Police forces and big industrial sites keep asking us for a driverless four-wheel patrol vehicle that works a whole shift and can send up a drone. I'd like us to build one to order, about 30 a year. Each goes to a single customer who adds his own radios and repairs it with hand tools, so the electronics must be easy to reach and a knocked end must come off without cutting.

Payload is 500 kg, all of it in the drone bay if need be. The tender fixes 384 V and 88 kW peak drive power. It patrols 12 hours at 15 km/h and charges in 8 hours from a 230 V, 32 A outlet. It must reach 100 km/h, climb short 20 degree ramps laden, keep 200 mm under the belly standing laden, and turn round within 10 m between walls. Allow for 3 g bumps and 0.8 g braking. Limits are 4.0 m long, 2.2 m wide with the wheels straight, 2.0 m high with the bay shut, and 2,000 kg empty. Air runs from -10 to 50 °C, skins reach 70 °C in the sun, and there is rain and dust. The drone is 650 x 950 x 350 mm high and takes off straight up; its bay must open within 10 s. The watch camera looks out from at least 1.5 m, turns without end, and tilts from 15 degrees below level to 60 above.

It has to cost us under 90,000 euros to build, with no more than 60,000 for all the tooling. We have lathes, mills, a router, welding, laser and press brake, printers, vacuum forming, coating and an electronics bench. Suppliers nearby do castings, forgings, composites, extrusions, pressings, mouldings, rubber, springs and heat treatment.

The designer's answer:

**What one wheel has to bear**

1. I allow 1,800 kg empty, so 2,300 kg laden, or 5.6 kN a wheel on average.
 - A 3 g bump gives 17 kN.
 - Braking at 0.8 g, with the centre of mass taken at 700 mm and a wheelbase of 2,550, puts 8.1 kN on a front wheel and 6.5 kN along the road.
 - The ramp takes 2,300 x 9.81 x sin 20° x 0.392 / 4 = 756 N m a wheel, plus about 30 for rolling.

**Turning within 10 m**

2. All four wheels steer, 30 degrees each way. With front steering alone, the same lock and wheelbase need 13.3 m over the outer tyre. Steering both axles brings that to 8.3 m.

3. Each wheel has its own direct-drive motor: 22 kW, 400 N m rated, 950 peak, 820 rpm. The alternative is a motor on each axle with shafts. Those need joints for 30 degrees of lock, and they would cross the axle plane where the spring stands. The price is unsprung mass: tyre, rim, motor, drum, disc and caliper alone come to 82 kg.

4. The motor fills the wheel, so the kingpin stands 152 mm inboard of the tyre's middle. Ball joints would carry the upright, but give a steering encoder no fixed axis. I use milled swivel blocks, 35 mm kingpins and double-row taper bearings.

5. A 1.9 N m servo, a 3:1 belt and a 5 mm ball screw push the tie rod.
 - Force: 1.9 x 3 x 2π / 0.005 x 0.9 = 6.4 kN. At full lock the lever is 104 mm, giving 670 N m; I rate it at 600.
 - Turning a standing tyre that is free to roll takes about 0.8 x 5,640 x 0.292 / √8 = 470 N m.
 - Hard braking puts 6.5 kN x 0.152 = 990 N m on a front kingpin, which needs the servo's peak range of 1,200.

**Arms that swing freely between welded plates**

6. Wishbones are 40 mm 7075 plate in bronze bushes, with 140 mm of wheel travel, 100 up and 40 down with half the payload. Welded forks never land exactly on pitch. If both eyes of an arm fitted closely, it would bind. So one eye is shimmed to about 0.2 mm of end play, and the other floats with (50.2 - 47) / 2 = 1.6 mm on each side.

**A frame that survives a knock**

7. One long welded frame would be lighter at its joints, but a bent end would scrap it. I bolt two identical axle subframes to a centre frame, each with six M12 screws. At 3 g each lower rail pulls 17 x 665 / 287 = 39 kN, shared by two screws.

8. The battery lies low between the axles, where it also does structural work. Alone, the 60 x 60 x 8 lower cross beam would see 39 kN x 595 mm / 25,600 mm³ = 910 MPa. The 6 mm battery floor, held by 24 M8 screws, ties the two beams together and takes that pull through ten 12 mm dowels in each.

9. Eight 48 V, 100 Ah modules give 384 V and 38.4 kWh. Laden patrol at 15 km/h needs about 338 N x 4.2 m/s / 0.8 + 0.5 kW = 2.3 kW, or 27 kWh a shift. A 6.6 kW charger refills the pack in about 6 hours. Each module has a 190 W heating film on its own poles; a heater in the coolant circuit would need a heavier 48 V feed. The module's monitor must switch the film on only while the pack charges: on a cold patrol the eight could take 1.5 kW x 12 h = 18 kWh, and only 11 are to spare. While the cells are below 5 °C, the charger gives no more than the films draw.

**A drone under a shut roof**

10. The bay is 754 mm wide and 1,150 long inside, with about 400 above its pad. It sits on two 40 x 40 x 3 bearers. With 500 kg at 3 g, each sees 7.4 kN x 572 / 8 / 5,100 mm³ = 103 MPa.

11. A sliding roof would need free length behind the bay. Two leaves hinged at their outer edges open by 100 degrees and stay inside the width of the wheels. Each 600 N ram has its shortest lever, 93 mm, when shut: 56 N m, against about 78 N x 0.36 m = 28 N m for the leaf. Its 259 mm stroke takes 8.6 s.

**Skins for thirty a year**

12. Pressed panels would spend the tooling money on a few dies, and hand-laid laminate costs hours on every vehicle. Thermoformed 5 mm ASA needs one single-sided tool a shape. Each panel draws along one direction and fits the router. Long covers are held by their two middle screws. The outer M6 screws sit in 10 mm holes, with 2.0 mm of play for about 1.8 mm of growth at 70 °C.

**Seeing, and stopping**

13. The camera head pans on two ball bearings through a slip ring. A Hall switch finds zero. Eight fixed cameras serve the driving.

14. Orange high-voltage leads run from the pack through a fused distributor to four drives. A 48 V battery keeps steering and brakes alive. The stop button drops two relays, which open the contactors and take off the drive torque; the calipers close. Motor, Hall and brake leads cross between the two arms to glands near the drives, the encoder lead is tied to the upper arm, and coolant hoses run from the rear axle to the pack's cold plates.

**Making**

- Frames: S355 hollow sections sawn, plates laser-cut, welded in jigs and powder-coated after welding. Bosses welded through both walls carry the M12 threads of the hollow sections.
- Guards: 45 x 4 stainless tube, mandrel-bent.
- Arms, blocks and uprights: milled from 7075 plate, bush seats reamed.
- Spindles, kingpins, hubs and drums: turned.
- Pack walls and bay: laser-cut and folded.
- Camera head: shells printed in PA12, window in resin.
- Bought: tyres, rims, motors, bearings, drives, servos, ball screws, dampers, battery modules, computer, rams and cameras. At this volume none repays its own development.

**Assembly and service**

1. Weld and coat the centre frame and subframes; bolt them together.
2. Fit drives, steering actuators, struts and arms; pin each floating eye first, then shim the other.
3. Hang each upright with its finished hub motor; fit the wheels.
4. Screw the empty pack under the frame, drill and ream its floor and the cross beams together for the 20 dowels, and take it down. Raise the finished battery from below, screw it up and drive in the dowels; fit shelf, electronics, guards and covers.
5. Lower the pod frame and fix it with six M12 screws; fit rams and leaf frames, then panels and mast, and bond the leaf skins last.
6. Align the wheels, set the encoders, test the stops.

For service, four screws release each waist side, which uncovers the shelf with its boards and units, and the rams. The end guards unbolt once the nose covers are off, and the battery drops out downwards once its dowels are drawn with an M6 screw. A road spring comes off its strut only in a spring compressor: even at full rebound it pushes with (347 - 312) x 100 N = 3.5 kN.

**Check against the brief**

- Length 3.62 m of 4.0: met. Height 1.76 m as drawn, and about 1.80 without payload, when the springs hold the body 45 mm higher, of 2.0: met. Width 2.0 m of 2.2 with wheels straight: met; on full lock the tyres stand out to about 2.3 m.
- Empty mass: 1,800 kg allowed for, against 2,000; to be weighed on the first one.
- 384 V: 8 x 48, met. 4 x 22 = 88 kW at the wheels draws 229 A, or about 250 with losses, from a path rated at 250. A nearly empty pack lies below 384 V and must give more, so the disconnect unit and distributor need a higher rating, if only a short-time one; to be tested on a nearly empty pack.
- Payload 500 kg, 3 g bumps: the bay bearers have margin, at 103 of 355 MPa. The rails' bending under the damper towers isn't shown and has to be worked out; the whole load path is to be tested. Its weak spot is the battery floor's joint. With both wheels of an axle at 3 g it sees 78 kN, while ten M8 screws at about 25 kN each and a friction of 0.15 hold 38. On these alone the floor could slip by up to 1.5 mm, until the screws bear in their 11 mm holes. So ten 12 mm dowels in each cross beam take the pull, reamed through floor and beam together because welded beams miss their pitch. Shared evenly, that is 7.8 kN each and 7,800 / (12 x 6) = 108 MPa on the 6 mm floor, which yields at about 160; how evenly they share it is part of the test.
- 0.8 g braking: to be tested. Swivel bushes see an estimated 74 MPa where the bronze bears 80, a thin margin: the load must be worked out closely before release, and the 67 mm swivel eyes widened if it comes out higher.
- 100 km/h: 677 of 820 rpm; power and heat to be tested.
- Ramp: 950 N m covers 790, for about a minute. In this air-cooled case the motor holds an estimated 220 N m continuously, so long climbs are out. A sharp 20 degree crest needs about 220 mm under the belly. Springs of 328 mm free length would leave about 200 when laden, and the ramp's top would have to be rounded. To spare the customer that, the springs are 328 + 30 x 0.64 = 347 mm long and lift the belly by 30 mm, to about 230, at the cost of as much rebound travel: without payload only about 70 - 15 - 30 = 25 mm is left. To be tested.
- 12 hours: 27 of 38.4 kWh; to be tested. Charging in 8 hours: met with cells above 5 °C, about 6. After a cold night at -10 °C it takes about 6 + 0.8 = 6.8, because these cells must not be charged below 0 °C and the heating films have to warm them first: 8 x 36 kg x 1 kJ/kg K x 15 K = 1.2 kWh brings them to 5 °C, and 8 x 190 W = 1.5 kW does that in 0.8 of the two hours to spare. The rest is for the pack's other metal and the heat its bare floor loses; to be tested.
- Belly: 235 mm as drawn, on tyres still round. With half the payload the springs hold it 30 higher. Full load lowers them by about 15 and flattens the tyres by perhaps 20, which leaves 235 + 30 - 15 - 20 = 230; the shorter springs would leave about 200 and no margin. To be tested. The lower kingpin screws hang lower, at 194 before the tyres flatten and about 174 after; the customer must say whether his 200 mm covers them.
- Turning: 8.3 m of 10, met.
- Drone room: 754 x 1,150 x about 400 mm for 650 x 950 x 350, with the way up free between the open leaves: met. Opening: 8.6 s of 10 at the ram's rated speed, to be timed.
- Camera: 1.69 m up for 1.5, endless pan, 20 degrees down for 15: met. The window's edge begins to cut the lens at about 75 degrees up, past the 60 asked. Rearwards, the roof hides what lies more than about 7 degrees below level, so the view 15 degrees down is missed there. A lens high enough for it would stand at about 2.0 m, its housing above the height limit; the customer must be asked whether the fixed rear cameras may cover it.
- Heat, rain and dust: to be tested.
- Access to the electronics: met for the boards and units on the shelf, by the waist covers; missed for the motor drives and junction boxes, which lie under the nose covers. Repair: an end unbolts without cutting, but its nose cover lifts off upwards, so the pod has to come off first, by six M12 screws; to be tried. Each nose cover must be parted so that it comes off under the standing pod and bares the drives too; where to part it has to be worked out, and it adds a seam to seal.
- The customer's radios: no place, supply or aerial mount is in the model yet; he must give their sizes and power, and all three must be added before release.
- Cost and tooling: not costed; to be set against 90,000 and 60,000 euros before release. Formed skins, cut-and-welded frames and catalogue drives serve them.

**What comes next**

1. Work out where to part the nose covers, and bring it into the model that follows, which still has each in one piece.
2. Hold its release until that, the higher electrical ratings and the open sums and questions above are settled.
3. Prove springs and heating films on the first vehicle: laden on the ramp, empty on rough ground, and after a night at -10 °C.

design.py (build123d, millimetres) builds the pieces and their assembly, and ends with product, the parts list, where each made piece names the folder of its shop programs. Its other words: bodies: what moves as one, the first standing still; joins: how the copies of a body hold; joints: a tree, each at 0 in the pose drawn; stops: copies that meet at the end of a range; loops: pins that close a linkage; couples: gears, screws, belts and cables; rolls: how it runs on the floor; springs: their two ends; order: each copy with the way it comes from, and how far; show: about six seconds of the product at work; along: threaded on before the wire is fixed; carries: the load of its use; yearly: how many are made in a year; spec: the ratings, loads, sizes and flows of such a product; drives: what moves each axis; tools: tool points with their payload; harnesses: wires and cables with their ends, holds and runs, cut to length. Part 1 of 5:

FILE: design.py
"""The nose points to -y."""
import math
from contextlib import contextmanager
from functools import cache

from build123d import *
from build123d.topology import SkipClean


# ---------------------------------------------------------------- wheels and suspension
AXLE_Y, WHEEL_X, WHEEL_Z = 1275, 852, 392  # half wheelbase, half track, tyre radius
TYRE_WIDTH, TREAD_GROOVES, TREAD_PITCHES = 292, (-70, -22, 31), 40  # 285/40 R22
BEAD_R, RIM_R, RIM_WIDTH = 279.4, 297, 254  # rim 22 x 10 J (ETRTO)
STUDS, STUD_CIRCLE, STUD_DEPTH, HUB_PILOT = 5, 120, 17, 72.6  # wheel face 5 x 120, M14 x 1.5
KINGPIN_X, SWIVEL_X, LOWER_Z, UPPER_Z = 700, 597, 232, 530
LOWER_ARM, LOWER_DROOP, LOWER_SPREAD = 362, 7, 215  # length, fall toward the wheel, half distance of the pivots
UPPER_ARM, UPPER_DROOP, UPPER_SPREAD = 320, 6, 105
ARM_THICK, EYE_WIDTH, CLEVIS = 40, 44, 120
SWIVEL_WIDTH = 67  # its two bushes take the braking force as a couple
BUSH_LENGTH, BUSH_D, PIVOT_D, PIVOT_HOLE, END_PLAY = 50, 26, 20, 20.2, 0.2  # the length is that over the flanges of a pair and its shims, if any
NIPPLE = 6  # at the inner end of each eye; it feeds the gap between the two bushes
WHEEL_TRAVEL, STEER_LOCK = 70, 30
DAMPER_ON_ARM, DAMPER_TOP = 265, (330, 680)
SPRING_WIRE, SPRING_D, SPRING_COILS, SPRING_SEAT, SPRING_FITTED, SPRING_FREE = 16, 110, 8, 125, 268, 347  # 100 N/mm; the body stands 30 higher than drawn with half the payload, and 15 with all of it
UPRIGHT_THICK, UPRIGHT_GAP, KINGPIN_D, KINGPIN_DEPTH, KINGPIN_BEARING = 50, 8, 35, 48, (65, 35)
PRESS = 0.08  # of bearings and bushes in aluminium, still tight at 70 C
STEER_ARM, TIE_Z, RACK_Z, RACK_BALL_X = 120, 298, 346, 374

# ---------------------------------------------------------------- hub motor, from the vehicle's middle outward
COLLAR_X, DISC_X, COVER_X, STATOR_X, BEARING_X, HUB_X, WHEEL_FACE_X = 725, 757.4, 769, 785, 835, 915, 935
DRUM_X, DRUM_R, MAGNET_R, STATOR_R, COLLAR_R, DISC_R, DISC_BORE_R = 783, 149, 133, 126, 70, 190, 125
CASE_BOLTS, CASE_CIRCLE, SPINDLE_BOLTS, SPINDLE_CIRCLE, SPINDLE_PILOT = 8, 282, 6, 110, 50
HUB_BEARING, LEAD_HOLE, CALIPER_LUGS = (45, 85, 51), 18, ((115, -28), (115, 28))
STACK_X, STACK, SPIGOT, O_RING = STATOR_X + 12, 100, 7, (263, 2)

# ---------------------------------------------------------------- steering actuator
PLATE_X, BARREL_X, NUT_X, NOSE_X, ROD_END_X = 34, 44, 176, 250, 346
BARREL, BARREL_BORE, BARREL_PORT, GUIDE_LENGTH, ROD_D, FOOT_HOLE, WIPER = 76, 62, 31, 30, 30, 49, (40, 5)
SCREW_LEAD, BELT_PITCH, BELT_TEETH, BELT_CENTRES = 5, 5, (60, 20), 120.8
THRUST_CIRCLE, NUT_CIRCLE, SERVO_CIRCLE, BELT_WIDTH, PULLEY_X = 42, 38, 70, 15, 14.5
KEYS, KEY_LENGTH, KEY_X = {10: (3, 1.8), 14: (5, 3)}, 18, 23  # by shaft: width, and depth in the shaft (DIN 6885)

# ---------------------------------------------------------------- frame
FRAME_Z, FRAME_TOP, FRAME_X, FRAME_Y, TOP_RAIL_X = 246, 660, 770, 580, 690
BEAM, BEAM_WALL, RAIL, RAIL_WALL = 60, 8, 50, 8  # for 3 g when laden, on one wheel or on all
BOSS_D, BOSS_THREAD = 22, 25  # driven through both walls, welded, then tapped M12
RAIL_X, UPPER_RAIL_Z, POST_Y, BULKHEAD_THICK, YOKE_THICK = 175, 563, 290, 10, 10
RAIL_START, RAIL_END = -POST_Y - RAIL / 2, AXLE_Y - FRAME_Y - BEAM / 2 - BULKHEAD_THICK  # from the axle toward the middle
CHORD_BOLTS, POST_BOLT, EARTH_X = [s * RAIL_X + x for s in (-1, 1) for x in (-42, 42)], 510, -400  # a bolt on each side of a lower rail takes its pull
GUARD_BOLTS, SIDE_BAR_BOLTS, BELLY_SCREWS = (340, 480), (480, 590), (-215, 215, 625)
STAY_Z, TRAY_Y, TRAY_THICK, DRIVE_AT, NOSE_TOP, NOSE_SCREW = 400, 522, 8, (280, 540), 750, (70, 190)
SILL_SCREWS = (-420, -140, 140, 420)
FLOOR_DOWEL, DOWEL_PROUD, FLOOR_DOWELS = (12, 24), 2, [s * x for s in (-1, 1) for x in (35, 105, 175, 245, 315)]  # in each lower cross beam; they take the pull, and the screws clamp
# The battery's floor ties the two lower cross beams together.
FLOOR_SCREWS = [(s * x, y * FRAME_Y) for y in (-1, 1) for s in (-1, 1) for x in (70, 140, 210, 280, 600)] + [(x * FRAME_X, y) for x in (-1, 1) for y in (-250, 250)]

# ---------------------------------------------------------------- guards
TUBE_D, TUBE_WALL, TUBE_BEND, COPE_D, GUARD_PLATE = 45, 4, 58, 45.2, 12
GUARD_X, BAR_Z, LINER_Z, ARCH_Z, COWL_X, COWL_Y = RAIL_X + RAIL / 2 + GUARD_PLATE, 264, 440, 455, 441, 150
LOW_BAR = [(GUARD_X, -1590, BAR_Z), (518, -1590, BAR_Z), (436, -1765, BAR_Z), (150, -1788, BAR_Z)]
GUARD_UPRIGHT = [(262, -1779, BAR_Z + 16), (282, -1764, 545), (590, -1550, 622), (GUARD_X, -1550, 622)]
SIDE_BAR = [(GUARD_X, -740, BAR_Z), (800, -740, BAR_Z), (936, -590, BAR_Z)]
NOSE_PLATE, NOSE_PLATE_Z, NOSE_PLATE_SCREWS = (330, 112, 22), 392, [(x, 48) for x in (-90, 0, 90)]

# ---------------------------------------------------------------- battery and electrics
PACK, PACK_FLOOR, PACK_WALL, PACK_FLANGE = (1400, 1000, 250), 6, 3, 34
SPONGE, LID_GAP, RISER_D, NECK_D = (10, 6), 4, 30, 90  # the sponge strip is squeezed by a third
MODULE, MODULE_X, MODULE_ROWS, MODULE_EAR, POLE_X, POLE_Y = (580, 200, 205), 380, (-330, -110, 110, 330), 275, 150, 55
BEARER, COLD_PORTS, PORT_Y, DISCONNECT_Y = (30, 15), (-150, 150), 462, -290
MODULE_Z = FRAME_Z + BEARER[1]
POLE_Z = MODULE_Z + MODULE[2] + 6
LID_PITCH, VENT_D, VENT_Y = 200, 40, 120
LID_SCREWS_X, LID_SCREWS_Y = ([LID_PITCH * (k - (count - 1) / 2) for k in range(count)] for count in (8, 5))
SHELF, SHELF_SCREWS = (1090, 1220, 8), [(x, y * FRAME_Y) for x in (-510, 510) for y in (-1, 0, 1)]
SHELF_Z = FRAME_TOP + SHELF[2]
UNITS = {"HV distributor": ((0, 0), (220, 260, 120)), "Charger": ((-340, 190), (260, 240, 110)), "Backup battery": ((-340, -200), (260, 170, 125)), "Computer": ((350, 210), (240, 200, 90))}
DRIVE_CASE, JUNCTION_CASE, COOLER_CASE, CASE_EAR = (200, 180, 150), (200, 44, 90), (250, 240, 200), 8.5
STAY_GLANDS, GLAND_LENGTH, TIE_MOUNT = [(310, 0), (362, -16), (250, 0), (362, 16)], 26, 6
BOARD, BOARD_LIFT = (100, 140), 10
BOARDS_AT = {"Power board": (230, -170), "Master board": (340, -170), "Auxiliary board": (450, -170)}

# ---------------------------------------------------------------- pod frame and hatch
POD_SILL_X, POD_SILL, POD_TUBE, FORMER_THICK, FORMER_Y, RIB_X = 600, (60, 40), 40, 8, (-520, -40, 540), 126
CANT_X, BAND_Z, BAY_Z, BAY, BAY_Y = 770, 1025, 1000, (760, 1150, 340), 255
HINGE, HATCH_SWING, HATCH_PIN, HATCH_FOOT = (650, 1345), 100, (524, 1231), (420, 830)
WAIST_SCREWS, BAY_BEARER_X, LEAF_SEAL = (-425, -125, 175, 475), 150, (586, 320, 1000, 5)  # the seal's x, y, length and thickness
POD_STAY_Y, POD_STAY_LAP = 150, 30  # the stays hold the pod fore and aft
SEAM_BULB, SEAM_TAIL, SEAM_SQUEEZE, SEAM_SEAL_Y = 10, (18, 3), 2, (-335, 955)  # both ends lie beyond the bay
BAND_RAIL_Y, CANT_RAIL_Y, ROOF_BEARER, NECK_THICK, BOSS_LENGTH, RAM_EYE = 25, 150, (145, -480), 10, 12, 20

# ---------------------------------------------------------------- lamps and camera
LAMP_X, LAMP_Z, TAIL_LAMP = 582, 1113, (430, 1070)
LAMP, LAMP_BAR, LAMP_THICK, LAMP_CAMERA, LAMP_LIFT = (170, 78), 30, 15, 17, 5
LAMP_SCREWS, LAMP_LEDS = [(-70, 26), (70, 26), (0, -24)], [(-69, 8), (-56, -18), (-22, -24), (22, -24), (56, -18), (69, 8)]
SIDE_CAMERAS, CAMERA_HOLE, STOP_AT, INLET_AT = (-680, 760), 18.6, (-110, 1085), (110, 1085)
COLLAR_D, COLLAR_HEIGHT, HEAD_R, HEAD_WALL, TILT_Z, WINDOW_WIDTH = 112, 57, 67, 3, 219, 60
HEAD_SCREWS = [(x, z) for x in (-51, 51) for z in (125, 197)]
MAST_SPIGOT, PAN_CENTRES, YOKE_Z, YOKE_BASE, YOKE_DEPTH = 104, 36.8, 65, 10, 18
PAN_BELT_Z, PAN_LEADS, SLIP_RING_DROP, TILT_RANGE = -22.5, (31, 17), 28, (-20, 90)
HOME_ANGLE, HOME_R, HOME_SWITCH, HOME_SCREWS = -45, 18, (24, 8, 4.5), (9, 17)  # the pan axis finds its zero here

# ---------------------------------------------------------------- standard parts
PITCH = {3: 0.5, 4: 0.7, 5: 0.8, 6: 1, 8: 1.25, 10: 1.5, 12: 1.75, 14: 1.5, 16: 2, 20: 1.5}
SHOULDER_SCREW = {8: (13, 5.5, 6, 11), 20: (30, 14, 16, 22)}  # head, its height, thread, its length
SHIM_D, SHIM_THICK = {8: 14, 20: 28}, {8: 1, 20: 1.5}  # by pin; the thickness is the nominal one
CLEAR = {3: 3.4, 4: 4.5, 5: 5.5, 6: 6.6, 8: 9, 10: 11, 12: 13.5}
CAP_HEAD = {3: 5.5, 4: 7, 5: 8.5, 6: 10, 8: 13, 10: 16, 12: 18, 16: 24}
BUTTON_HEAD, BUTTON_FLANGE = {6: (10.5, 3.3), 8: (14, 4.4)}, {6: (13.6, 1.2), 8: (17.8, 1.5)}
RIVET_HOLE, RIVET_HEAD = 9, 0.6  # blind rivet nut M6
NUT = {6: (10, 5.2), 12: (18, 10.8), 16: (24, 14.8)}

# ---------------------------------------------------------------- body panels
WALL = 5
SLIDING_HOLE = 10  # a long cover is located by its two middle screws, and grows with the heat under the outer ones
RUN_ON = 14  # formed past the trim line
BOND = 0.1  # an elastic polyurethane bead of 3 between a panel and its frame, drawn as a film
# Trimmed edges are sanded round before painting and fixed seams are caulked; both are left off
DECK_Z, KNEE_Y, RAKE = 1375, -356, 6.5  # the pod's top is level behind the knee and falls toward the nose
ROOF_RISE, ROOF_Z = 70, 1429  # the roof above the raked deck, and its level part
MAST_Y, PLINTH_Z = -803, 1473
HIP_X, HIP_Z, CREASE_X, OPENING_X = 920, 1195, 668, 555  # the flank's slope, and the drone bay's opening
BAND_X, BAND_Y = 850, 1390  # upright band of the waist, at the sides and at the rear
SILL_Z, NOSE_Y, LAMP_Y = 665, -1690, -1222


def raked(x, y, rise=0.0):
    """The point at x, y that lies `rise` above the raked deck."""
    return x, y, DECK_Z + (y - KNEE_Y) * math.tan(math.radians(RAKE)) + rise / math.cos(math.radians(RAKE))


def round_mast(radius, angle):
    return radius * math.sin(math.radians(angle)), MAST_Y - radius * math.cos(math.radians(angle))


# A panel is lofted through sections. Each section: the length over which its corner is blended, then its points.
# The pod is parted into hood, flanks and four waist panels to suit the router's table
HOOD = [  # chin, brow, bevel, land, opening
    (200, (330, -1385, 937), (340, -1380, 1224), raked(350, -1335), raked(340, -1312), raked(215, -1190)),
    (55, (724, -1272, 944), (754, -1266, 1240), (770, -1196, 1285), raked(590, -1025), raked(440, -940)),
    (70, (910, -985, 1105), (890, -1005, 1250), (868, -990, 1308), raked(650, -880), raked(505, -830)),
    (45, (932, -830, 1152), (897, -835, 1255), (866, -835, 1326), raked(690, -760), raked(OPENING_X, -710)),
    (0, (930, -722, 1160), (915, -702, 1200), (672, -368, 1373), raked(625, -364), raked(OPENING_X, -364))]
HOOD_BLENDS, HOOD_PULL = (0, 17, 24, 10, 0), (0, -0.62, 1)
FASCIA_WINDOW = [(420, 1157, 3000), (776, 1187, 0), (722, 1036, 90), (365, 1013, 90), (270, 1038, 90)]  # x, z, corner radius
FLANK = [  # lower edge, hip, crease, rear deck, land, opening
    (0, (930, -715, 1160), (HIP_X, -700, HIP_Z), (CREASE_X, KNEE_Y, DECK_Z), (640, KNEE_Y, DECK_Z), (615, KNEE_Y, DECK_Z), (OPENING_X, KNEE_Y, DECK_Z)),
    (20, (930, 890, 1160), (HIP_X, 890, HIP_Z), (CREASE_X, 890, DECK_Z), (640, 890, DECK_Z), (615, 880, DECK_Z), (OPENING_X, 780, DECK_Z)),
    (50, (930, 1020, 1160), (HIP_X, 1015, HIP_Z), (668, 1010, 1384), (615, 950, 1404), (585, 905, DECK_Z), (520, 810, DECK_Z)),
    (110, (728, 1462, 1296), (718, 1454, 1330), (655, 1420, 1380), (480, 985, 1414), (470, 945, DECK_Z), (430, 850, DECK_Z)),
    (200, (300, 1592, 1296), (298, 1580, 1335), (280, 1545, 1388), (230, 1030, 1428), (228, 985, DECK_Z), (215, 900, DECK_Z)),
    (0, (0.5, 1592, 1296), (0.5, 1580, 1335), (0.5, 1545, 1388), (0.5, 1030, 1428), (0.5, 985, DECK_Z), (0.5, 900, DECK_Z))]
FLANK_BLENDS = (0, 17, 20, 10, 8, 0)
FASCIA = [  # lower flange, lamp pocket, upper flange
    (60, (200, -1368, 992), (200, -1368, 1016), (200, -1359, 1046), (200, -1359, 1148), (200, -1364, 1176), (200, -1364, 1200)),
    (15, (315, -1355, 992), (310, -1356, 1016), (320, -1347, 1046), (370, -1338, 1148), (375, -1346, 1176), (375, -1346, 1200)),
    (15, (405, -1341, 992), (400, -1342, 1018), (420, -1290, 1048), (430, -1290, 1156), (430, -1336, 1180), (440, -1335, 1200)),
    (15, (490, -1320, 992), (480, -1322, 1020), (485, LAMP_Y, 1056), (470, LAMP_Y, 1166), (475, -1326, 1188), (490, -1323, 1208)),
    (20, (688, -1262, 1002), (688, -1262, 1028), (686, LAMP_Y, 1056), (700, LAMP_Y, 1166), (720, -1256, 1186), (724, -1256, 1206)),
    (0, (760, -1204, 1004), (758, -1204, 1030), (746, -1186, 1058), (760, -1172, 1166), (776, -1188, 1190), (776, -1188, 1212))]
FASCIA_BLENDS = (0, 12, 10, 10, 12, 0)
SURROUND_EDGE = [(190, 325, -1308, 25), (230, 655, -800, 72), (0, 655, KNEE_Y - 2, 90)]  # blend, x, y, and the way its section faces
SURROUND_SECTION = [(0, WALL), (22, WALL), (58, 23), (88, 23)]  # inward from the edge, height
SURROUND = [(blend, *[raked(x - u * math.sin(math.radians(a)), y + u * math.cos(math.radians(a)), h + BOND) for u, h in SURROUND_SECTION]) for blend, x, y, a in SURROUND_EDGE]
ROOF = [  # edge, shoulder, bevel, field, opening for the mast
    (150, raked(292, -1262, 28), raked(290, -1256, 44), raked(266, -1188, ROOF_RISE), raked(150, -1050, ROOF_RISE), raked(*round_mast(110, 20), ROOF_RISE)),
    (200, raked(592, -800, 31), raked(586, -798, 48), raked(530, -780, ROOF_RISE), raked(330, -800, ROOF_RISE), raked(*round_mast(110, 70), ROOF_RISE)),
    (40, (592, -500, 1402), (586, -500, 1416), (534, -500, ROOF_Z), (330, -500, ROOF_Z), raked(*round_mast(110, 115), ROOF_RISE)),
    (36, (592, -186, 1405), (586, -196, 1418), (540, -264, ROOF_Z), (240, -500, ROOF_Z), raked(*round_mast(110, 140), ROOF_RISE)),
    (30, (200, -345, 1403), (201, -351, 1418), (205, -378, ROOF_Z), (110, -500, ROOF_Z), raked(*round_mast(110, 165), ROOF_RISE))]
ROOF_BLENDS = (0, 14, 12, 15, 0)
LEAF = [(blend, (x, front, z), (x, rear, z)) for blend, x, front, rear, z in (
    (0, 2, -340, 965, ROOF_Z), (90, 205, -340, 965, ROOF_Z), (80, 450, -242, 918, ROOF_Z), (13, 582, -190, 850, ROOF_Z), (0, 591, -186, 845, 1403))]
FOOT = ROOF_RISE + BOND + WALL
PLINTH = [  # flange, foot, crown, opening for the mast
    (130, raked(135, -1085, FOOT), raked(128, -1066, FOOT), (112, -1024, PLINTH_Z), (*round_mast(48, 27), PLINTH_Z)),
    (18, raked(274, -945, FOOT), raked(258, -936, FOOT), (226, -915, PLINTH_Z), (*round_mast(48, 62), PLINTH_Z)),
    (18, raked(292, -835, FOOT), raked(274, -834, FOOT), (252, -830, PLINTH_Z), (*round_mast(48, 86), PLINTH_Z)),
    (30, raked(250, -595, FOOT), raked(233, -606, FOOT), (212, -620, PLINTH_Z), (*round_mast(48, 130), PLINTH_Z)),
    (110, raked(120, -522, FOOT), raked(114, -540, FOOT), (105, -565, PLINTH_Z), (*round_mast(48, 156), PLINTH_Z))]
PLINTH_BLENDS = (0, 4, 10, 0)
WAIST_FRONT = [  # top edge, band, band's foot, knuckle, foot
    (190, (325, -1366, 940), (325, -1343, 922), (325, -1320, 900), (325, -1234, 812), (325, -1170, 772)),
    (0, (706, -1256, 945), (686, -1238, 926), (650, -1224, 900), (488, -1220, 810), (470, -1162, 732))]
WAIST_SIDE = [
    (0, (715, -1250, 951), (692, -1232, 930), (656, -1218, 903), (494, -1214, 811), (476, -1157, 731)),
    (60, (893, -980, 1104), (838, -970, 1045), (832, -970, 945), (690, -950, 805), (545, -945, 720)),
    (40, (916, -815, 1153), (BAND_X, -800, 1080), (BAND_X, -800, 970), (745, -800, 828), (630, -800, 700)),
    (20, (918, -520, 1159), (BAND_X, -520, 1080), (BAND_X, -520, 970), (808, -490, 863), (735, -555, 674)),
    (20, (918, 490, 1159), (BAND_X, 490, 1080), (BAND_X, 490, 970), (816, 490, 885), (735, 490, 674)),
    (20, (918, 580, 1159), (BAND_X, 580, 1080), (BAND_X, 580, 970), (770, 580, 885), (700, 580, 678)),
    (50, (918, 1005, 1159), (BAND_X, 940, 1080), (BAND_X, 940, 970), (660, 920, 876), (555, 915, 726)),
    (0, (880, 1096, 1183), (790, 1080, 1108), (782, 1080, 964), (625, 1030, 872), (528, 1000, 738))]
WAIST_REAR = [
    (0, (877, 1103, 1185), (787, 1087, 1109), (779, 1087, 964), (623, 1037, 872), (526, 1007, 739)),
    (60, (716, 1448, 1294), (650, BAND_Y, 1170), (630, BAND_Y, 950), (540, 1300, 860), (465, 1200, 765)),
    (200, (295, 1578, 1294), (295, BAND_Y, 1170), (295, BAND_Y, 950), (280, 1320, 850), (260, 1240, 772))]
WAIST_BLENDS = (0, 10, 14, 14, 0)
NOSE = [  # from the chin over the top: raised centre, its foot, edge, lip
    (0, (160, -1678, 268), (205, -1678, 268), (305, -1668, 268), (368, -1620, 268)),
    (10, (168, -1678, 292), (215, -1678, 292), (306, -1668, 292), (368, -1619, 292)),
    (20, (190, NOSE_Y, 356), (234, -1676, 356), (309, -1665, 356), (369, -1616, 356)),
    (25, (196, NOSE_Y, 627), (236, -1663, 645), (328, -1657, 660), (386, -1610, 628)),
    (25, (185, -1602, 716), (222, -1602, 704), (372, -1592, 706), (425, -1565, 660)),
    (25, (160, -1560, 722), (205, -1560, 722), (410, -1545, 722), (460, -1528, 676)),
    (60, (160, -1420, 760), (250, -1420, 760), (512, -1421, 750), (545, -1436, 696)),
    (40, (160, -1280, NOSE_TOP), (250, -1280, NOSE_TOP), (544, -1250, 704), (568, -1255, 654)),
    (30, (160, -1000, NOSE_TOP), (250, -990, 746), (505, -904, 712), (531, -930, 658)),  # clears the tyre on full lock and full bump
    (0, (480, -700, 672), (580, -692, 668), (775, -676, 665), (812, -695, 615))]
NOSE_BLENDS = (14, 12, 20, 0)
SILL_SECTION = [(665, SILL_Z), (835, SILL_Z), (884, 618), (884, 592), (875, 578), (879, 525), (867, 505), (867, 372), (880, 345), (878, 290)]
SILL_BLENDS = (0, 12, 12, 8, 6, 10, 8, 10, 12, 0)
SILL = [(blend, *[(x - tuck * (k > 0), y, z) for k, (x, z) in enumerate(SILL_SECTION)]) for blend, y, tuck in ((0, -668, 62), (30, -590, 0), (30, 590, 0), (0, 668, 62))]

# ---------------------------------------------------------------- features
X, Y, Z = Vector(1, 0, 0), Vector(0, 1, 0), Vector(0, 0, 1)
STANDING = (Align.CENTER, Align.CENTER, Align.MIN)


def polar(radius, angle):
    return radius * math.cos(math.radians(angle)), radius * math.sin(math.radians(angle))


def circle_of(count, diameter, z=0.0, start=0.0):
    return [Vector(*polar(diameter / 2, start + 360 * k / count), z) for k in range(count)]


def outline(points, radius=0.0):
    """A face with rounded corners; a point's third number is a radius of its own."""
    corners, edges, ends = [Vector(*p[:2]) for p in points], [], []
    for k, (p, here) in enumerate(zip(points, corners)):
        a, b = ((corners[m % len(corners)] - here).normalized() for m in (k - 1, k + 1))
        r, half = p[2] if len(p) > 2 else radius, math.radians(a.get_angle(b)) / 2
        ends.append((here + a * r / math.tan(half), here + b * r / math.tan(half)))
        if r:
            edges.append(Edge.make_three_point_arc(ends[-1][0], here + (a + b).normalized() * (r / math.sin(half) - r), ends[-1][1]))
    face = Face(Wire(edges + [Edge.make_line(ends[k - 1][1], ends[k][0]) for k in range(len(ends))]))
    return face if face.normal_at().Z > 0 else -face


def about_x(points):
    return points + [(p[0], -p[1], *p[2:]) for p in reversed(points) if p[1]]


def about_y(points):
    return points + [(-p[0], *p[1:]) for p in reversed(points) if p[0]]


def turn(profile, mode=Mode.ADD):
    """Revolves a profile of (radius, z) about Z."""
    revolve(Plane.XZ * outline(profile), Axis.Z, mode=mode)


def sleeve(inside, outside, z0, z1, edge=0.0):
    """The profile of a ring by its diameters, with its edges broken."""
    a, b = inside / 2, outside / 2
    if not edge:
        return [(a, z0), (b, z0), (b, z1), (a, z1)]
    return [(a, z0 + edge), (a + edge, z0), (b - edge, z0), (b, z0 + edge), (b, z1 - edge), (b - edge, z1), (a + edge, z1), (a, z1 - edge)]


def rods(points, d, length, way=Z, mode=Mode.ADD):
    add([Solid.make_cylinder(d / 2, length, Plane(Vector(p), z_dir=way)) for p in points], clean=SkipClean.clean, mode=mode)


def drill(points, d, depth, way=Z):
    rods(points, d, depth, way, Mode.SUBTRACT)


def tap(points, d, depth, way=Z):
    """Blind threads, drilled three pitches deeper."""
    drill(points, d, depth, way)
    drill(points, round(d - PITCH[d] + 0.001, 1), depth + 3 * PITCH[d], way)


def bar(x0, x1, y0, y1, z0, z1, mode=Mode.ADD):
    add(Solid.make_box(x1 - x0, y1 - y0, z1 - z0, Plane((x0, y0, z0))), mode=mode)


def rectangle(w, h, radius=0.0, at=(0, 0)):
    return outline([(at[0] + i * w / 2, at[1] + j * h / 2) for i, j in ((-1, -1), (1, -1), (1, 1), (-1, 1))], radius)


def box_tube(w, h, wall, length):
    """A hollow section along Z, about its middle."""
    extrude(rectangle(w, h, 1.5 * wall), length / 2, both=True)
    extrude(rectangle(w - 2 * wall, h - 2 * wall, wall / 2), length / 2, both=True, mode=Mode.SUBTRACT)


def folded(points, thick):
    """The section of a sheet that lies to the left of a polyline, bent at a radius of 1.5 x its thickness."""
    line = [Vector(*p) for p in points]
    lefts = [Z.cross(b - a).normalized() for a, b in zip(line, line[1:])]
    near, far = [], []
    for p, a, b in zip(line, lefts[:1] + lefts, lefts + lefts[-1:]):
        bend = a.cross(b).Z
        q = p + (a + b) * (thick / (1 + a.dot(b)))
        near.append((p.X, p.Y, thick * (1.5 + (bend > 0)) * (a is not b)))
        far.append((q.X, q.Y, thick * (1.5 + (bend < 0)) * (a is not b)))
    return outline(near + far[::-1])


def bent_tube(points):
    with BuildPart() as tube:
        with BuildLine() as path:
            FilletPolyline(*points, radius=TUBE_BEND)
        with BuildSketch(Plane(points[0], z_dir=Vector(points[1]) - Vector(points[0]))):
            Circle(TUBE_D / 2)
            Circle(TUBE_D / 2 - TUBE_WALL, mode=Mode.SUBTRACT)
        sweep(path=path.wire())
    return tube.part


def other_hand(piece):
    with SkipClean(), BuildPart() as twin:
        mirror(piece, Plane.YZ)
    return twin.part


def turned(profile):
    with BuildPart() as piece:
        turn(profile)
    return piece.part


# ---------------------------------------------------------------- standard parts
def make_screw(d, length):  # ISO 4762
    with BuildPart() as screw:
        Cylinder(CAP_HEAD[d] / 2, d, align=STANDING)
        rods([(0, 0, 0)], d, length, -Z)
        with BuildSketch(Plane.XY.offset(d)):
            RegularPolygon(0.46 * d, 6)
        extrude(amount=-0.55 * d, mode=Mode.SUBTRACT)
    return screw.part


def make_button_screw(d, length):  # ISO 7380
    head, high = BUTTON_HEAD[d]
    with BuildPart() as screw:
        turn([(0, -length), (d / 2, -length), (d / 2, 0), (head / 2, 0), (head / 2, 0.3 * high), (0.42 * d, high), (0, high)])
        with BuildSketch(Plane.XY.offset(high)):
            RegularPolygon(0.35 * d, 6)
        extrude(amount=-0.7 * high, mode=Mode.SUBTRACT)
    return screw.part


def make_flange_screw(d, length):  # ISO 7380-2
    plain = make_button_screw(d, length)
    with BuildPart() as screw:
        add(plain)
        turn(sleeve(0, BUTTON_FLANGE[d][0], 0, BUTTON_FLANGE[d][1]))
    return screw.part


def make_shoulder_screw(d, length):  # ISO 7379
    head, high, thread, tail = SHOULDER_SCREW[d]
    with BuildPart() as screw:
        Cylinder(head / 2, high, align=STANDING)
        rods([(0, 0, 0)], d - 0.03, length + END_PLAY, -Z)
        rods([(0, 0, 0)], thread, length + tail, -Z)
        with BuildSketch(Plane.XY.offset(high)):
            RegularPolygon(0.29 * d, 6)
        extrude(amount=-0.6 * high, mode=Mode.SUBTRACT)
    return screw.part


def make_shim(d):  # DIN 988
    return turned(sleeve(d + 0.1, SHIM_D[d], 0, SHIM_THICK[d]))


def make_set_screw(d, length):  # ISO 4026
    return turned(sleeve(0, d, -length, 0))


def make_tapping_screw():
    with BuildPart() as screw:
        turn([(0, -16), (0.3, -16), (1.45, -13.7), (1.45, 0), (2.75, 0), (2.75, 1.4), (1.8, 2.4), (0, 2.4)])
        bar(-1.4, 1.4, -0.3, 0.3, 1, 3, Mode.SUBTRACT)
        bar(-0.3, 0.3, -1.4, 1.4, 1, 3, Mode.SUBTRACT)
    return screw.part


def make_nut(d, flats, high, collar=0.0):
    with BuildPart() as nut:
        with BuildSketch():
            RegularPolygon(flats / 2, 6, major_radius=False)
        extrude(amount=high)
        rods([(0, 0, 0)], 0.92 * flats, high + collar)
        drill([(0, 0, 0)], d, high + collar)
    return nut.part


def make_lock_nut(d):  # ISO 7040
    return make_nut(d, *NUT[d], 0.3 * d)


def make_shaft_nut(d, outside, high):  # DIN 981
    with BuildPart() as nut:
        turn(sleeve(d, outside, 0, high))
        with PolarLocations(outside / 2, 4):
            Box(4, outside / 8, high, align=STANDING, mode=Mode.SUBTRACT)
    return nut.part


def make_circlip():  # DIN 472
    with BuildPart() as clip:
        rods([Vector()], 88.5, 3)
        drill([X * 2.9], 77.1, 3)
        lugs = [Vector(polar(40, angle)) for angle in (-18, 18)]
        rods(lugs, 8, 3)
        drill(lugs, 3.5, 3)
        bar(30, 45, -9, 9, 0, 3, Mode.SUBTRACT)
    return clip.part


def make_key(shaft):  # DIN 6885 A, as it lies in its shaft
    width, depth = KEYS[shaft]
    with BuildPart() as key:
        with BuildSketch(Plane((shaft / 2 - depth, 0, KEY_X), Z, X)):
            SlotOverall(KEY_LENGTH, width)
        extrude(amount=width)
    return key.part


def make_rivet_nut(head=9.9, high=RIVET_HEAD):  # before its neck is folded
    return turned([(3, -13.9), (4.05, -13.9), (4.48, -13.5), (4.48, 0), (head / 2, 0), (head / 2, high), (3.6, high), (3.6, -7), (3, -7)])


def make_grease_nipple():  # DIN 71412 C
    with BuildPart() as nipple:
        Box(9, 9, 13, align=STANDING)
        rods([Vector()], NIPPLE, 5.5, -Z)
        rods([Z * 8.5], 4.5, 10, X)
        rods([(10, 0, 8.5)], 6.5, 4, X)
    return nipple.part


def make_o_ring(bore, cord):
    with BuildPart() as ring:
        Torus((bore + cord) / 2, cord / 2)
    return ring.part


def make_ring(inside, outside, length):
    """A bearing's ring, a bush, a seal or a spacer, as sold."""
    return turned(sleeve(inside, outside, 0, length, min(0.6, (outside - inside) / 12)))


# ---------------------------------------------------------------- lofting of the formed panels
def blended(points, lengths, closed=False):
    """Control points of a polyline whose corners are blended: on the curve and handle by turns."""
    count, out = len(points), [] if closed else [points[0]]
    for k in range(count) if closed else range(1, count - 1):
        ends = []
        for other in (k - 1, (k + 1) % count):
            side = points[other] - points[k]
            ends.append(points[k] + side * min(lengths[k] / side.length, 0.85 * lengths[k] / (lengths[k] + max(lengths[other], 5))))
        out += [(p + ends[0]) / 2 for p in out[-1:]] + [ends[0], points[k], ends[1]]
    last = out[0] if closed else points[-1]
    return out + [(out[-1] + last) / 2, last]


def across(net):
    return [list(row) for row in zip(*net)]


def on_curve(net):
    return [[(r[k - 1] + p * 2 + r[k + 1]) / 4 if k % 2 else p for k, p in enumerate(r)] for r in net]


def to_handles(net):
    return [[p * 2 - (r[k - 1] + r[k + 1]) / 2 if k % 2 else p for k, p in enumerate(r)] for r in net]


def both_sides(sections):
    """The sections of one side, led by their mirror images."""
    return [(s[0], *[(-x, y, z) for x, y, z in s[1:]]) for s in reversed(sections)] + sections


def run_on(row, length=RUN_ON):
    """A row of control points, carried on past both of its ends into the scrap."""
    first, last = (row[k] + (row[k] - row[m]).normalized() * length for k, m in ((0, 2), (-1, -3)))
    return [first, (first + row[2]) / 2, *row[2:-2], (last + row[-3]) / 2, last] if len(row) > 3 else [first, row[1], last]


def inner_net(outer, pull, closed):
    """The face that lies one wall inside the outer one."""
    along_section, along_rail = across(on_curve(across(outer))), on_curve(outer)
    rows, columns, inner = len(outer) - 1, len(outer[0]) - 1, on_curve(along_section)
    for i in range(rows + 1):
        before, after = ((i - 1) % rows, (i + 1) % rows) if closed else (max(i - 1, 0), min(i + 1, rows))
        for j in range(columns + 1):
            normal = (along_section[i][min(j + 1, columns)] - along_section[i][max(j - 1, 0)]).cross(along_rail[after][j] - along_rail[before][j]).normalized()
            inner[i][j] -= normal * math.copysign(WALL, normal.dot(Vector(pull)))
    return across(to_handles(across(to_handles(inner))))


def panel_nets(sections, blends, pull, closed=False, past_ends=RUN_ON):
    """The outer and the inner face of a panel as formed, and the line on which it is trimmed."""
    lengths = [s[0] for s in sections]
    outer = [blended(s, blends) for s in across([blended([Vector(p) for p in rail], lengths, closed) for rail in across([s[1:] for s in sections])])]
    inner = inner_net(outer, pull, closed)
    rows, columns = len(outer) - 1, len(outer[0]) - 1
    stations = range(1, rows, 4) if closed else [0, *range(3, rows, 4), rows]
    knuckles = [0, *range(3, columns, 4), columns]

    def corner(i, j):
        """The point of the outer or of the inner face, whichever lies further in as seen along the pull."""
        inward = outer[i if closed else min(max(i, 1), rows - 1)][min(max(j, 1), columns - 1)] - outer[i][j]
        return inner[i][j] if inward.cross(Vector(pull)).dot((inner[i][j] - outer[i][j]).cross(Vector(pull))) > 0 else outer[i][j]

    lengths, blends = [0.9 * v for v in lengths], [0.9 * v for v in blends]
    line = blended([corner(i, 0) for i in stations], lengths, closed)
    if not closed:
        line += blended([corner(rows, j) for j in knuckles], blends)[1:]
        line += blended([corner(i, columns) for i in stations], lengths)[-2::-1] + blended([corner(0, j) for j in knuckles], blends)[-2::-1]
    blank = [run_on(row)[:2] + row[2:] for row in outer] if closed else [run_on(row) for row in across([run_on(rail, past_ends) for rail in across(outer)])]
    return blank, inner_net(blank, pull, closed), line


def patches(net):
    return [Face.make_bezier_surface([row[j:j + 3] for row in net[i:i + 3]]) for i in range(0, len(net) - 1, 2) for j in range(0, len(net[0]) - 1, 2)]


@cache
def panel(name):
    """A formed panel, trimmed along its pull."""
    pull, closed = FORMS[name][2], any(FORMS[name][3:4])
    outer, inner, line = panel_nets(*FORMS[name])
    rims = [[across(outer)[k], across(inner)[k]] for k in (0, -1)] + [[outer[k], inner[k]] for k in (0, -1) if not closed]
    view = Plane(line[0], z_dir=pull).offset(-800)
    line = [p.project_to_plane(view) for p in line]
    outline = Face(Wire([Edge.make_bezier(*line[k:k + 3]) for k in range(0, len(line) - 1, 2)]))
    with SkipClean(), BuildPart() as shell:
        add(Solid(Shell([face for net in (outer, inner, *rims) for face in patches(net)])).fix(), clean=False)
        extrude(outline, 1600, dir=view.z_dir, clean=False, mode=Mode.INTERSECT)
    return shell.part


def form_plane(name, side=1):
    """The base of a panel's forming tool, as it lies in the vehicle."""
    x, y, z = FORMS[name][2]
    pull = Vector(side * x, y, z)
    return Plane(Plane((0, 0, 0), Y.cross(pull) if x else X, pull).location * Rot(0, 0, side * LAY.get(name, 0)))


def bores(points, diameter, way):
    return [Solid.make_cylinder(diameter / 2, 4 * WALL, Plane(Vector(p) - way * WALL, z_dir=way)) for p in points]


def screw_row(points, diameter, way):
    return bores(points[1:-1], diameter, way) + bores([points[0], points[-1]], SLIDING_HOLE, way)


def formed(name, cuts=()):
    """A panel with its holes and openings, as it lies on its tool."""
    trimmed = panel(name)
    with SkipClean(), BuildPart() as shell, Locations(form_plane(name).location.inverse()):
        add(trimmed, clean=False)
        if cuts:
            add(cuts, clean=False, mode=Mode.SUBTRACT)
    return shell.part


DECK = Plane((0, KNEE_Y, DECK_Z), (1, 0, 0), (0, -math.sin(math.radians(RAKE)), math.cos(math.radians(RAKE))))
FORMS = {  # sections, blends along a section, pull of the forming tool, closed ring, scrap past the ends
    "hood": (both_sides(HOOD), HOOD_BLENDS, HOOD_PULL, False, 3 * RUN_ON),
    "flank": (FLANK, FLANK_BLENDS, (0, 0, 1)),
    "fascia": (both_sides(FASCIA), FASCIA_BLENDS, (0, -1, 0)),
    "surround": (both_sides(SURROUND), (0, 5, 12, 0), (0, 0, 1)),
    "roof": (both_sides(ROOF), ROOF_BLENDS, (0, 0, 1), True),
    "leaf": (LEAF, (0, 0), (0, 0, 1)),
    "plinth": (both_sides(PLINTH), PLINTH_BLENDS, (0, 0, 1), True),
    "waist front": (both_sides(WAIST_FRONT), WAIST_BLENDS, (0, -1, -1.2)),
    "waist side": (WAIST_SIDE, WAIST_BLENDS, (1, 0, -0.5)),
    "waist rear": (both_sides(WAIST_REAR[::-1]), WAIST_BLENDS, (0, 1, -0.6)),
    "nose": ([(s[0], *[(-x, y, z) for x, y, z in s[:0:-1]], *s[1:]) for s in NOSE], NOSE_BLENDS[::-1] + NOSE_BLENDS, (0, -0.37, 1)),
    "sill": (SILL, SILL_BLENDS, (1, 0, 0.6))}
LAY = {"flank": 84, "waist side": 108, "waist rear": 28, "sill": 100}  # these panels lie askew on their sheets

# ---------------------------------------------------------------- wheel
def make_tyre():
    half, bead = TYRE_WIDTH / 2, RIM_WIDTH / 2
    side = [(BEAD_R, bead - 16), (BEAD_R, bead), (RIM_R + 1, bead), (RIM_R + 4, half - 3), (335, half + 1, 90), (WHEEL_Z - 8, half - 12, 26), (WHEEL_Z, 80)]
    lining = [(WHEEL_Z - 18, half - 22), (330, half - 9)]
    grooves = [p for g in TREAD_GROOVES for p in ((WHEEL_Z, g - 7), (WHEEL_Z - 7, g - 5), (WHEEL_Z - 7, g + 5), (WHEEL_Z, g + 7))]
    with BuildPart() as tyre:
        turn([(r, -z, *rest) for r, z, *rest in lining + side] + grooves + (lining + side)[::-1])
        slots = []
        for k in range(TREAD_PITCHES):
            for shift, z0, z1, deep, wide, lean in ((0, 46, half, 14, 4, 10), (0.5, -122, -92, 11, 4, 0), (0.2, -58, -40, 3, 2.5, 10), (0.7, -10, 20, 3, 2.5, 18)):
                slot = Solid.make_box(deep + 3, wide, z1 - z0).moved(Rot(0, 0, 360 * (k + shift) / TREAD_PITCHES) * Pos(WHEEL_Z - deep, 0, z0) * Rot(lean, 0, 0))
                slots.append(slot)
        add(slots, mode=Mode.SUBTRACT)
    return tyre.part


def make_rim():
    half, face = RIM_WIDTH / 2, WHEEL_FACE_X - WHEEL_X
    with BuildPart() as rim:
        turn([(HUB_PILOT / 2, face), (88, face), (125, face + 12), (275, face + 20), (275, half + 8), (190, half + 5), (70, face + 28), (HUB_PILOT / 2, face + 28)])
        drill([Z * (face + 14)], HUB_PILOT + 1.4, 3.6)  # groove for the cap's barbs
        between_pairs = outline([(84, 0, 12), (*polar(180, -22), 30), (*polar(282, -21), 0), (305, 0, 0), (*polar(282, 21), 0), (*polar(180, 22), 30)])
        in_pair = outline([(92, 0, 4), (*polar(282, -11), 0), (295, 0, 0), (*polar(282, 11), 0)])
        extrude([Rot(0, 0, 72 * k + a) * window for k in range(STUDS) for a, window in ((0, between_pairs), (36, in_pair))], 200, mode=Mode.SUBTRACT)
        turn([(RIM_R, -half - 11), (RIM_R, -half), (BEAD_R, -half), (BEAD_R, -100), (262, -70), (262, 75), (BEAD_R, 100), (BEAD_R, half), (RIM_R, half),
              (RIM_R, half + 12), (286, half + 12), (272, half - 4), (272, 101), (256, 77), (256, -72), (273, -102), (275, -half - 11)])
        drill(circle_of(STUDS, STUD_CIRCLE), 15.5, 200)
        drill(circle_of(STUDS, STUD_CIRCLE, face + 14), 30, 60)
    return rim.part


def make_hub_cap():
    """Its collar sits tight in the rim, and six barbed legs keep it there."""
    leg = HUB_PILOT / 2 + 0.02
    with BuildPart() as cap:
        turn([(0, 14), (leg - 2, 14), (leg - 2, 0), (leg - 0.5, 0), (leg + 0.6, 2), (leg + 0.6, 3), (leg, 3.6), (leg, 14), (38, 14), (38, 15.5), (34, 17), (0, 17)])
        with PolarLocations(leg, 6):
            Box(12, 20, 13, align=STANDING, mode=Mode.SUBTRACT)
    return cap.part


def make_wheel_stud():
    return turned([(0, 0), (6, 0), (7, 1), (7, 51), (6, 52), (0, 52)])


def make_wheel_nut():  # for a rim with flat seats, centred by its pilot
    plain = make_nut(14, 19, 18)
    with BuildPart() as nut:
        add(plain)
        turn(sleeve(14, 28, 0, 4))
    return nut.part


# ---------------------------------------------------------------- hub motor
LEADS = [Vector(*polar(SPINDLE_CIRCLE / 2, a)) for a in (30, -30)]
SEAT_R, BORE_R, BEARING_END = HUB_BEARING[0] / 2 - 0.01, (HUB_BEARING[1] - PRESS) / 2, BEARING_X + HUB_BEARING[2]
SPINDLE = [(0, COLLAR_X - 15), (SPINDLE_PILOT / 2 - 1, COLLAR_X - 15), (SPINDLE_PILOT / 2 - 0.02, COLLAR_X - 14), (SPINDLE_PILOT / 2 - 0.02, COLLAR_X), (COLLAR_R - 1, COLLAR_X),
           (COLLAR_R, COLLAR_X + 3), (COLLAR_R, STATOR_X - 1), (COLLAR_R - 1, STATOR_X), (39.98, STATOR_X), (39.98, STATOR_X + 14), (39, STATOR_X + 15), (34, STATOR_X + 15), (28.5, STATOR_X + 30),
           (28.5, BEARING_X), (SEAT_R, BEARING_X), (SEAT_R, BEARING_END - 5), (20, BEARING_END - 5), (20, BEARING_END + 12), (18.5, BEARING_END + 13.5), (0, BEARING_END + 13.5)]
MOTOR_COVER = [(86, COVER_X - 4), (DISC_BORE_R - 1.2, COVER_X - 4), (DISC_BORE_R - 0.2, COVER_X - 3), (DISC_BORE_R - 0.2, COVER_X), (DRUM_R - 1, COVER_X), (DRUM_R, COVER_X + 1), (DRUM_R, DRUM_X),
               (MAGNET_R - 0.03, DRUM_X), (MAGNET_R - 0.03, DRUM_X + SPIGOT - 0.5), (MAGNET_R - 0.5, DRUM_X + SPIGOT), (126, DRUM_X + SPIGOT), (123, DRUM_X + 4), (75, DRUM_X + 4),
               (75, COVER_X + 10), (85, COVER_X + 10), (85, COVER_X - 2)]
ROTOR_DRUM = sleeve(2 * MAGNET_R, 2 * DRUM_R, DRUM_X, HUB_X, 1)
HUB = [(BORE_R + 1, BEARING_X - 10), (54, BEARING_X - 10), (55, BEARING_X - 9), (55, HUB_X - SPIGOT), (MAGNET_R - 0.5, HUB_X - SPIGOT), (MAGNET_R - 0.03, HUB_X - SPIGOT + 0.5), (MAGNET_R - 0.03, HUB_X),
       (DRUM_R, HUB_X), (DRUM_R, WHEEL_FACE_X - 1), (DRUM_R - 1, WHEEL_FACE_X), (HUB_PILOT / 2 - 0.05, WHEEL_FACE_X), (HUB_PILOT / 2 - 0.05, WHEEL_FACE_X + 11), (HUB_PILOT / 2 - 1, WHEEL_FACE_X + 12),
       (32, WHEEL_FACE_X + 12), (32, BEARING_END), (BORE_R, BEARING_END), (BORE_R, BEARING_X - 9)]
THREAD_RELIEF = sleeve(37, 47, BEARING_END - 5, BEARING_END - 1)  # behind the thread M40 x 1.5
CIRCLIP_GROOVE = sleeve(83, 88.5, BEARING_X - 3.15, BEARING_X)  # DIN 472, 85 x 3
O_RING_X = DRUM_X + SPIGOT / 2, HUB_X - SPIGOT / 2
COVER_GROOVE, HUB_GROOVE = (sleeve(O_RING[0], 2 * MAGNET_R + 2, x - 1.35, x + 1.35) for x in O_RING_X)  # the cord is squeezed by a quarter

def make_spindle():
    with BuildPart() as spindle:
        turn(SPINDLE)
        turn(THREAD_RELIEF, Mode.SUBTRACT)
        tap(circle_of(SPINDLE_BOLTS, SPINDLE_CIRCLE, COLLAR_X), 12, 22)
        tap(circle_of(SPINDLE_BOLTS, SPINDLE_CIRCLE, STATOR_X), 10, 17, -Z)
        drill([p + Z * COLLAR_X for p in LEADS], LEAD_HOLE, STATOR_X - COLLAR_X)
    return spindle.part


def make_motor_cover():
    with BuildPart() as cover:
        turn(MOTOR_COVER)
        turn(COVER_GROOVE, Mode.SUBTRACT)
        drill(circle_of(CASE_BOLTS, CASE_CIRCLE, COVER_X), CLEAR[8], DRUM_X - COVER_X)
    return cover.part


def make_rotor_drum():
    with BuildPart() as drum:
        turn(ROTOR_DRUM)
        drill(circle_of(CASE_BOLTS, CASE_CIRCLE, DRUM_X), CLEAR[8], HUB_X - DRUM_X)
    return drum.part


def make_hub():
    with BuildPart() as hub:
        turn(HUB)
        turn(CIRCLIP_GROOVE, Mode.SUBTRACT)
        turn(HUB_GROOVE, Mode.SUBTRACT)
        drill(circle_of(CASE_BOLTS, CASE_CIRCLE, HUB_X), CLEAR[8], WHEEL_FACE_X - HUB_X)
        tap(circle_of(STUDS, STUD_CIRCLE, WHEEL_FACE_X), 14, STUD_DEPTH, -Z)
    return hub.part


def make_brake_disc():
    with BuildPart() as disc:
        turn(sleeve(2 * DISC_BORE_R, 2 * DISC_R, DISC_X, COVER_X))
        drill(circle_of(CASE_BOLTS, CASE_CIRCLE, DISC_X), 8, 20)
        drill(circle_of(16, 344, DISC_X, 11), 12, 20)
    return disc.part


def make_stator():
    with BuildPart() as stator:
        turn([(r, STATOR_X + z) for r, z in ((40, 0), (72, 0), (72, 5), (120, 5), (120, 120), (80, 120), (80, 15), (40, 15))])
        turn(sleeve(200, 2 * STATOR_R, STACK_X, STACK_X + STACK))
        with Locations((0, 0, STACK_X)), PolarLocations(STATOR_R, 36):
            Box(8, 3, STACK, align=STANDING, mode=Mode.SUBTRACT)
        drill(circle_of(SPINDLE_BOLTS, SPINDLE_CIRCLE, STATOR_X), CLEAR[10], 15)
    return stator.part


def make_magnet_ring():
    with BuildPart() as ring:
        turn(sleeve(2 * STATOR_R + 2, 2 * MAGNET_R - 0.2, STACK_X - 1, STACK_X + STACK + 1))
        with Locations((0, 0, STATOR_X)), PolarLocations(STATOR_R + 1, 32):
            Box(9, 3, 120, align=STANDING, mode=Mode.SUBTRACT)
    return ring.part


def make_caliper():
    with BuildPart() as caliper:
        extrude(Pos(0, 0, COLLAR_X) * outline(about_x([(100, 44), (160, 62), (200, 62), (222, 30)]), 10), 75)
        drill([(0, 0, DISC_X - 0.5)], 2 * DISC_R + 6, COVER_X - DISC_X + 1)
        drill([(0, 0, DISC_X - 6)], 2 * DRUM_R + 8, 70)
        rods([(178, 0, COLLAR_X)], 60, 45, -Z)
        drill([(*p, COLLAR_X) for p in CALIPER_LUGS], 12, 24)
    return caliper.part


# ---------------------------------------------------------------- suspension
FORK = (BUSH_LENGTH + END_PLAY) / 2
KNUCKLE_LOW, KNUCKLE_HIGH = LOWER_Z + ARM_THICK / 2 + UPRIGHT_GAP - WHEEL_Z, UPPER_Z - ARM_THICK / 2 - UPRIGHT_GAP - WHEEL_Z
BUSH_BORE_R, BUSH_R = PIVOT_D / 2 + 0.04, (BUSH_D + PRESS) / 2  # the bore closes by 0.04 as it is pressed in
BUSH_FLANGE, BUSH_SHANK = (BUSH_LENGTH - EYE_WIDTH) / 2 - SHIM_THICK[PIVOT_D], EYE_WIDTH / 2 - 0.5
SWIVEL_FORK = (SWIVEL_WIDTH + END_PLAY) / 2 + BUSH_FLANGE  # this clevis is milled in one set-up and takes no shims
PIVOT_BUSH = [(BUSH_BORE_R, 0.5 - BUSH_FLANGE), (BUSH_BORE_R + 0.5, -BUSH_FLANGE), (17.5, -BUSH_FLANGE), (18, 0.5 - BUSH_FLANGE), (18, 0), (BUSH_R, 0), (BUSH_R, BUSH_SHANK - 1),
              (BUSH_R - 0.5, BUSH_SHANK), (BUSH_BORE_R + 0.5, BUSH_SHANK), (BUSH_BORE_R, BUSH_SHANK - 0.5)]  # one from each side holds an eye both ways
KINGPIN_LENGTH = ARM_THICK + UPRIGHT_GAP + KINGPIN_DEPTH - 1
KINGPIN = [(6.5, -6), (22.5, -6), (23, -5.5), (23, 0), (KINGPIN_D / 2 - 0.01, 0), (KINGPIN_D / 2 - 0.01, KINGPIN_LENGTH - 1), (KINGPIN_D / 2 - 1, KINGPIN_LENGTH), (6.5, KINGPIN_LENGTH)]
KINGPIN_SPACER = sleeve(KINGPIN_D + 0.2, 46, 0, UPRIGHT_GAP + ARM_THICK - KINGPIN_BEARING[1], 0.5)


def make_pivot_bush():
    return turned(PIVOT_BUSH)


def make_kingpin():
    return turned(KINGPIN)


def make_kingpin_spacer():
    return turned(KINGPIN_SPACER)


def wishbone(length, spread, cheek, knee, crotch, holes):
    """A billet A-arm: two bushed eyes, and a clevis at its tip."""
    outer, inner = spread + EYE_WIDTH / 2, spread - EYE_WIDTH / 2
    tip = length + ARM_THICK / 2
    with BuildPart() as arm:
        extrude(outline(about_x([(length - 42, SWIVEL_FORK), (tip, SWIVEL_FORK, 2), (tip, CLEVIS / 2, 6), (cheek, CLEVIS / 2), (knee, outer, 30), (-ARM_THICK / 2, outer, 4),
                                 (-ARM_THICK / 2, inner, 4), (knee - 18, inner), *crotch]), 11), ARM_THICK / 2, both=True)
        drill([(0, -outer, 0)], BUSH_D, 2 * outer, Y)
        drill([(0, y, 0) for y in (-spread, spread)], NIPPLE, ARM_THICK / 2, -X)
        drill([(x, -CLEVIS / 2, 0) for x in holes], PIVOT_D, CLEVIS, Y)
    return arm.part


def make_lower_wishbone():
    crotch = [(DAMPER_ON_ARM - 48, FORK), (DAMPER_ON_ARM + 36, FORK)]
    return wishbone(LOWER_ARM, LOWER_SPREAD, DAMPER_ON_ARM - 25, 90, crotch, (LOWER_ARM, DAMPER_ON_ARM))


def make_upper_wishbone():
    return wishbone(UPPER_ARM, UPPER_SPREAD, UPPER_ARM - 60, 185, [(235, 0, 30)], (UPPER_ARM,))


def make_swivel_block():
    reach, (bore, width) = KINGPIN_X - SWIVEL_X, KINGPIN_BEARING
    with BuildPart() as block:
        extrude(outline(about_x([(43, 43, 26), (-40, 43, 12), (-60, SWIVEL_WIDTH / 2, 12), (-reach - ARM_THICK / 2, SWIVEL_WIDTH / 2, 4)])), ARM_THICK / 2, both=True)
        drill([(0, 0, ARM_THICK / 2)], bore - PRESS, width, -Z)
        drill([(0, 0, ARM_THICK / 2)], bore - 10, ARM_THICK, -Z)
        drill([(-reach, -SWIVEL_WIDTH / 2, 0)], BUSH_D, SWIVEL_WIDTH, Y)
        drill([(-reach, 0, 0)], NIPPLE, ARM_THICK / 2, -X)
        tap([(-50, y, ARM_THICK / 2) for y in (-11, 11)], 5, 12, -Z)
    return block.part
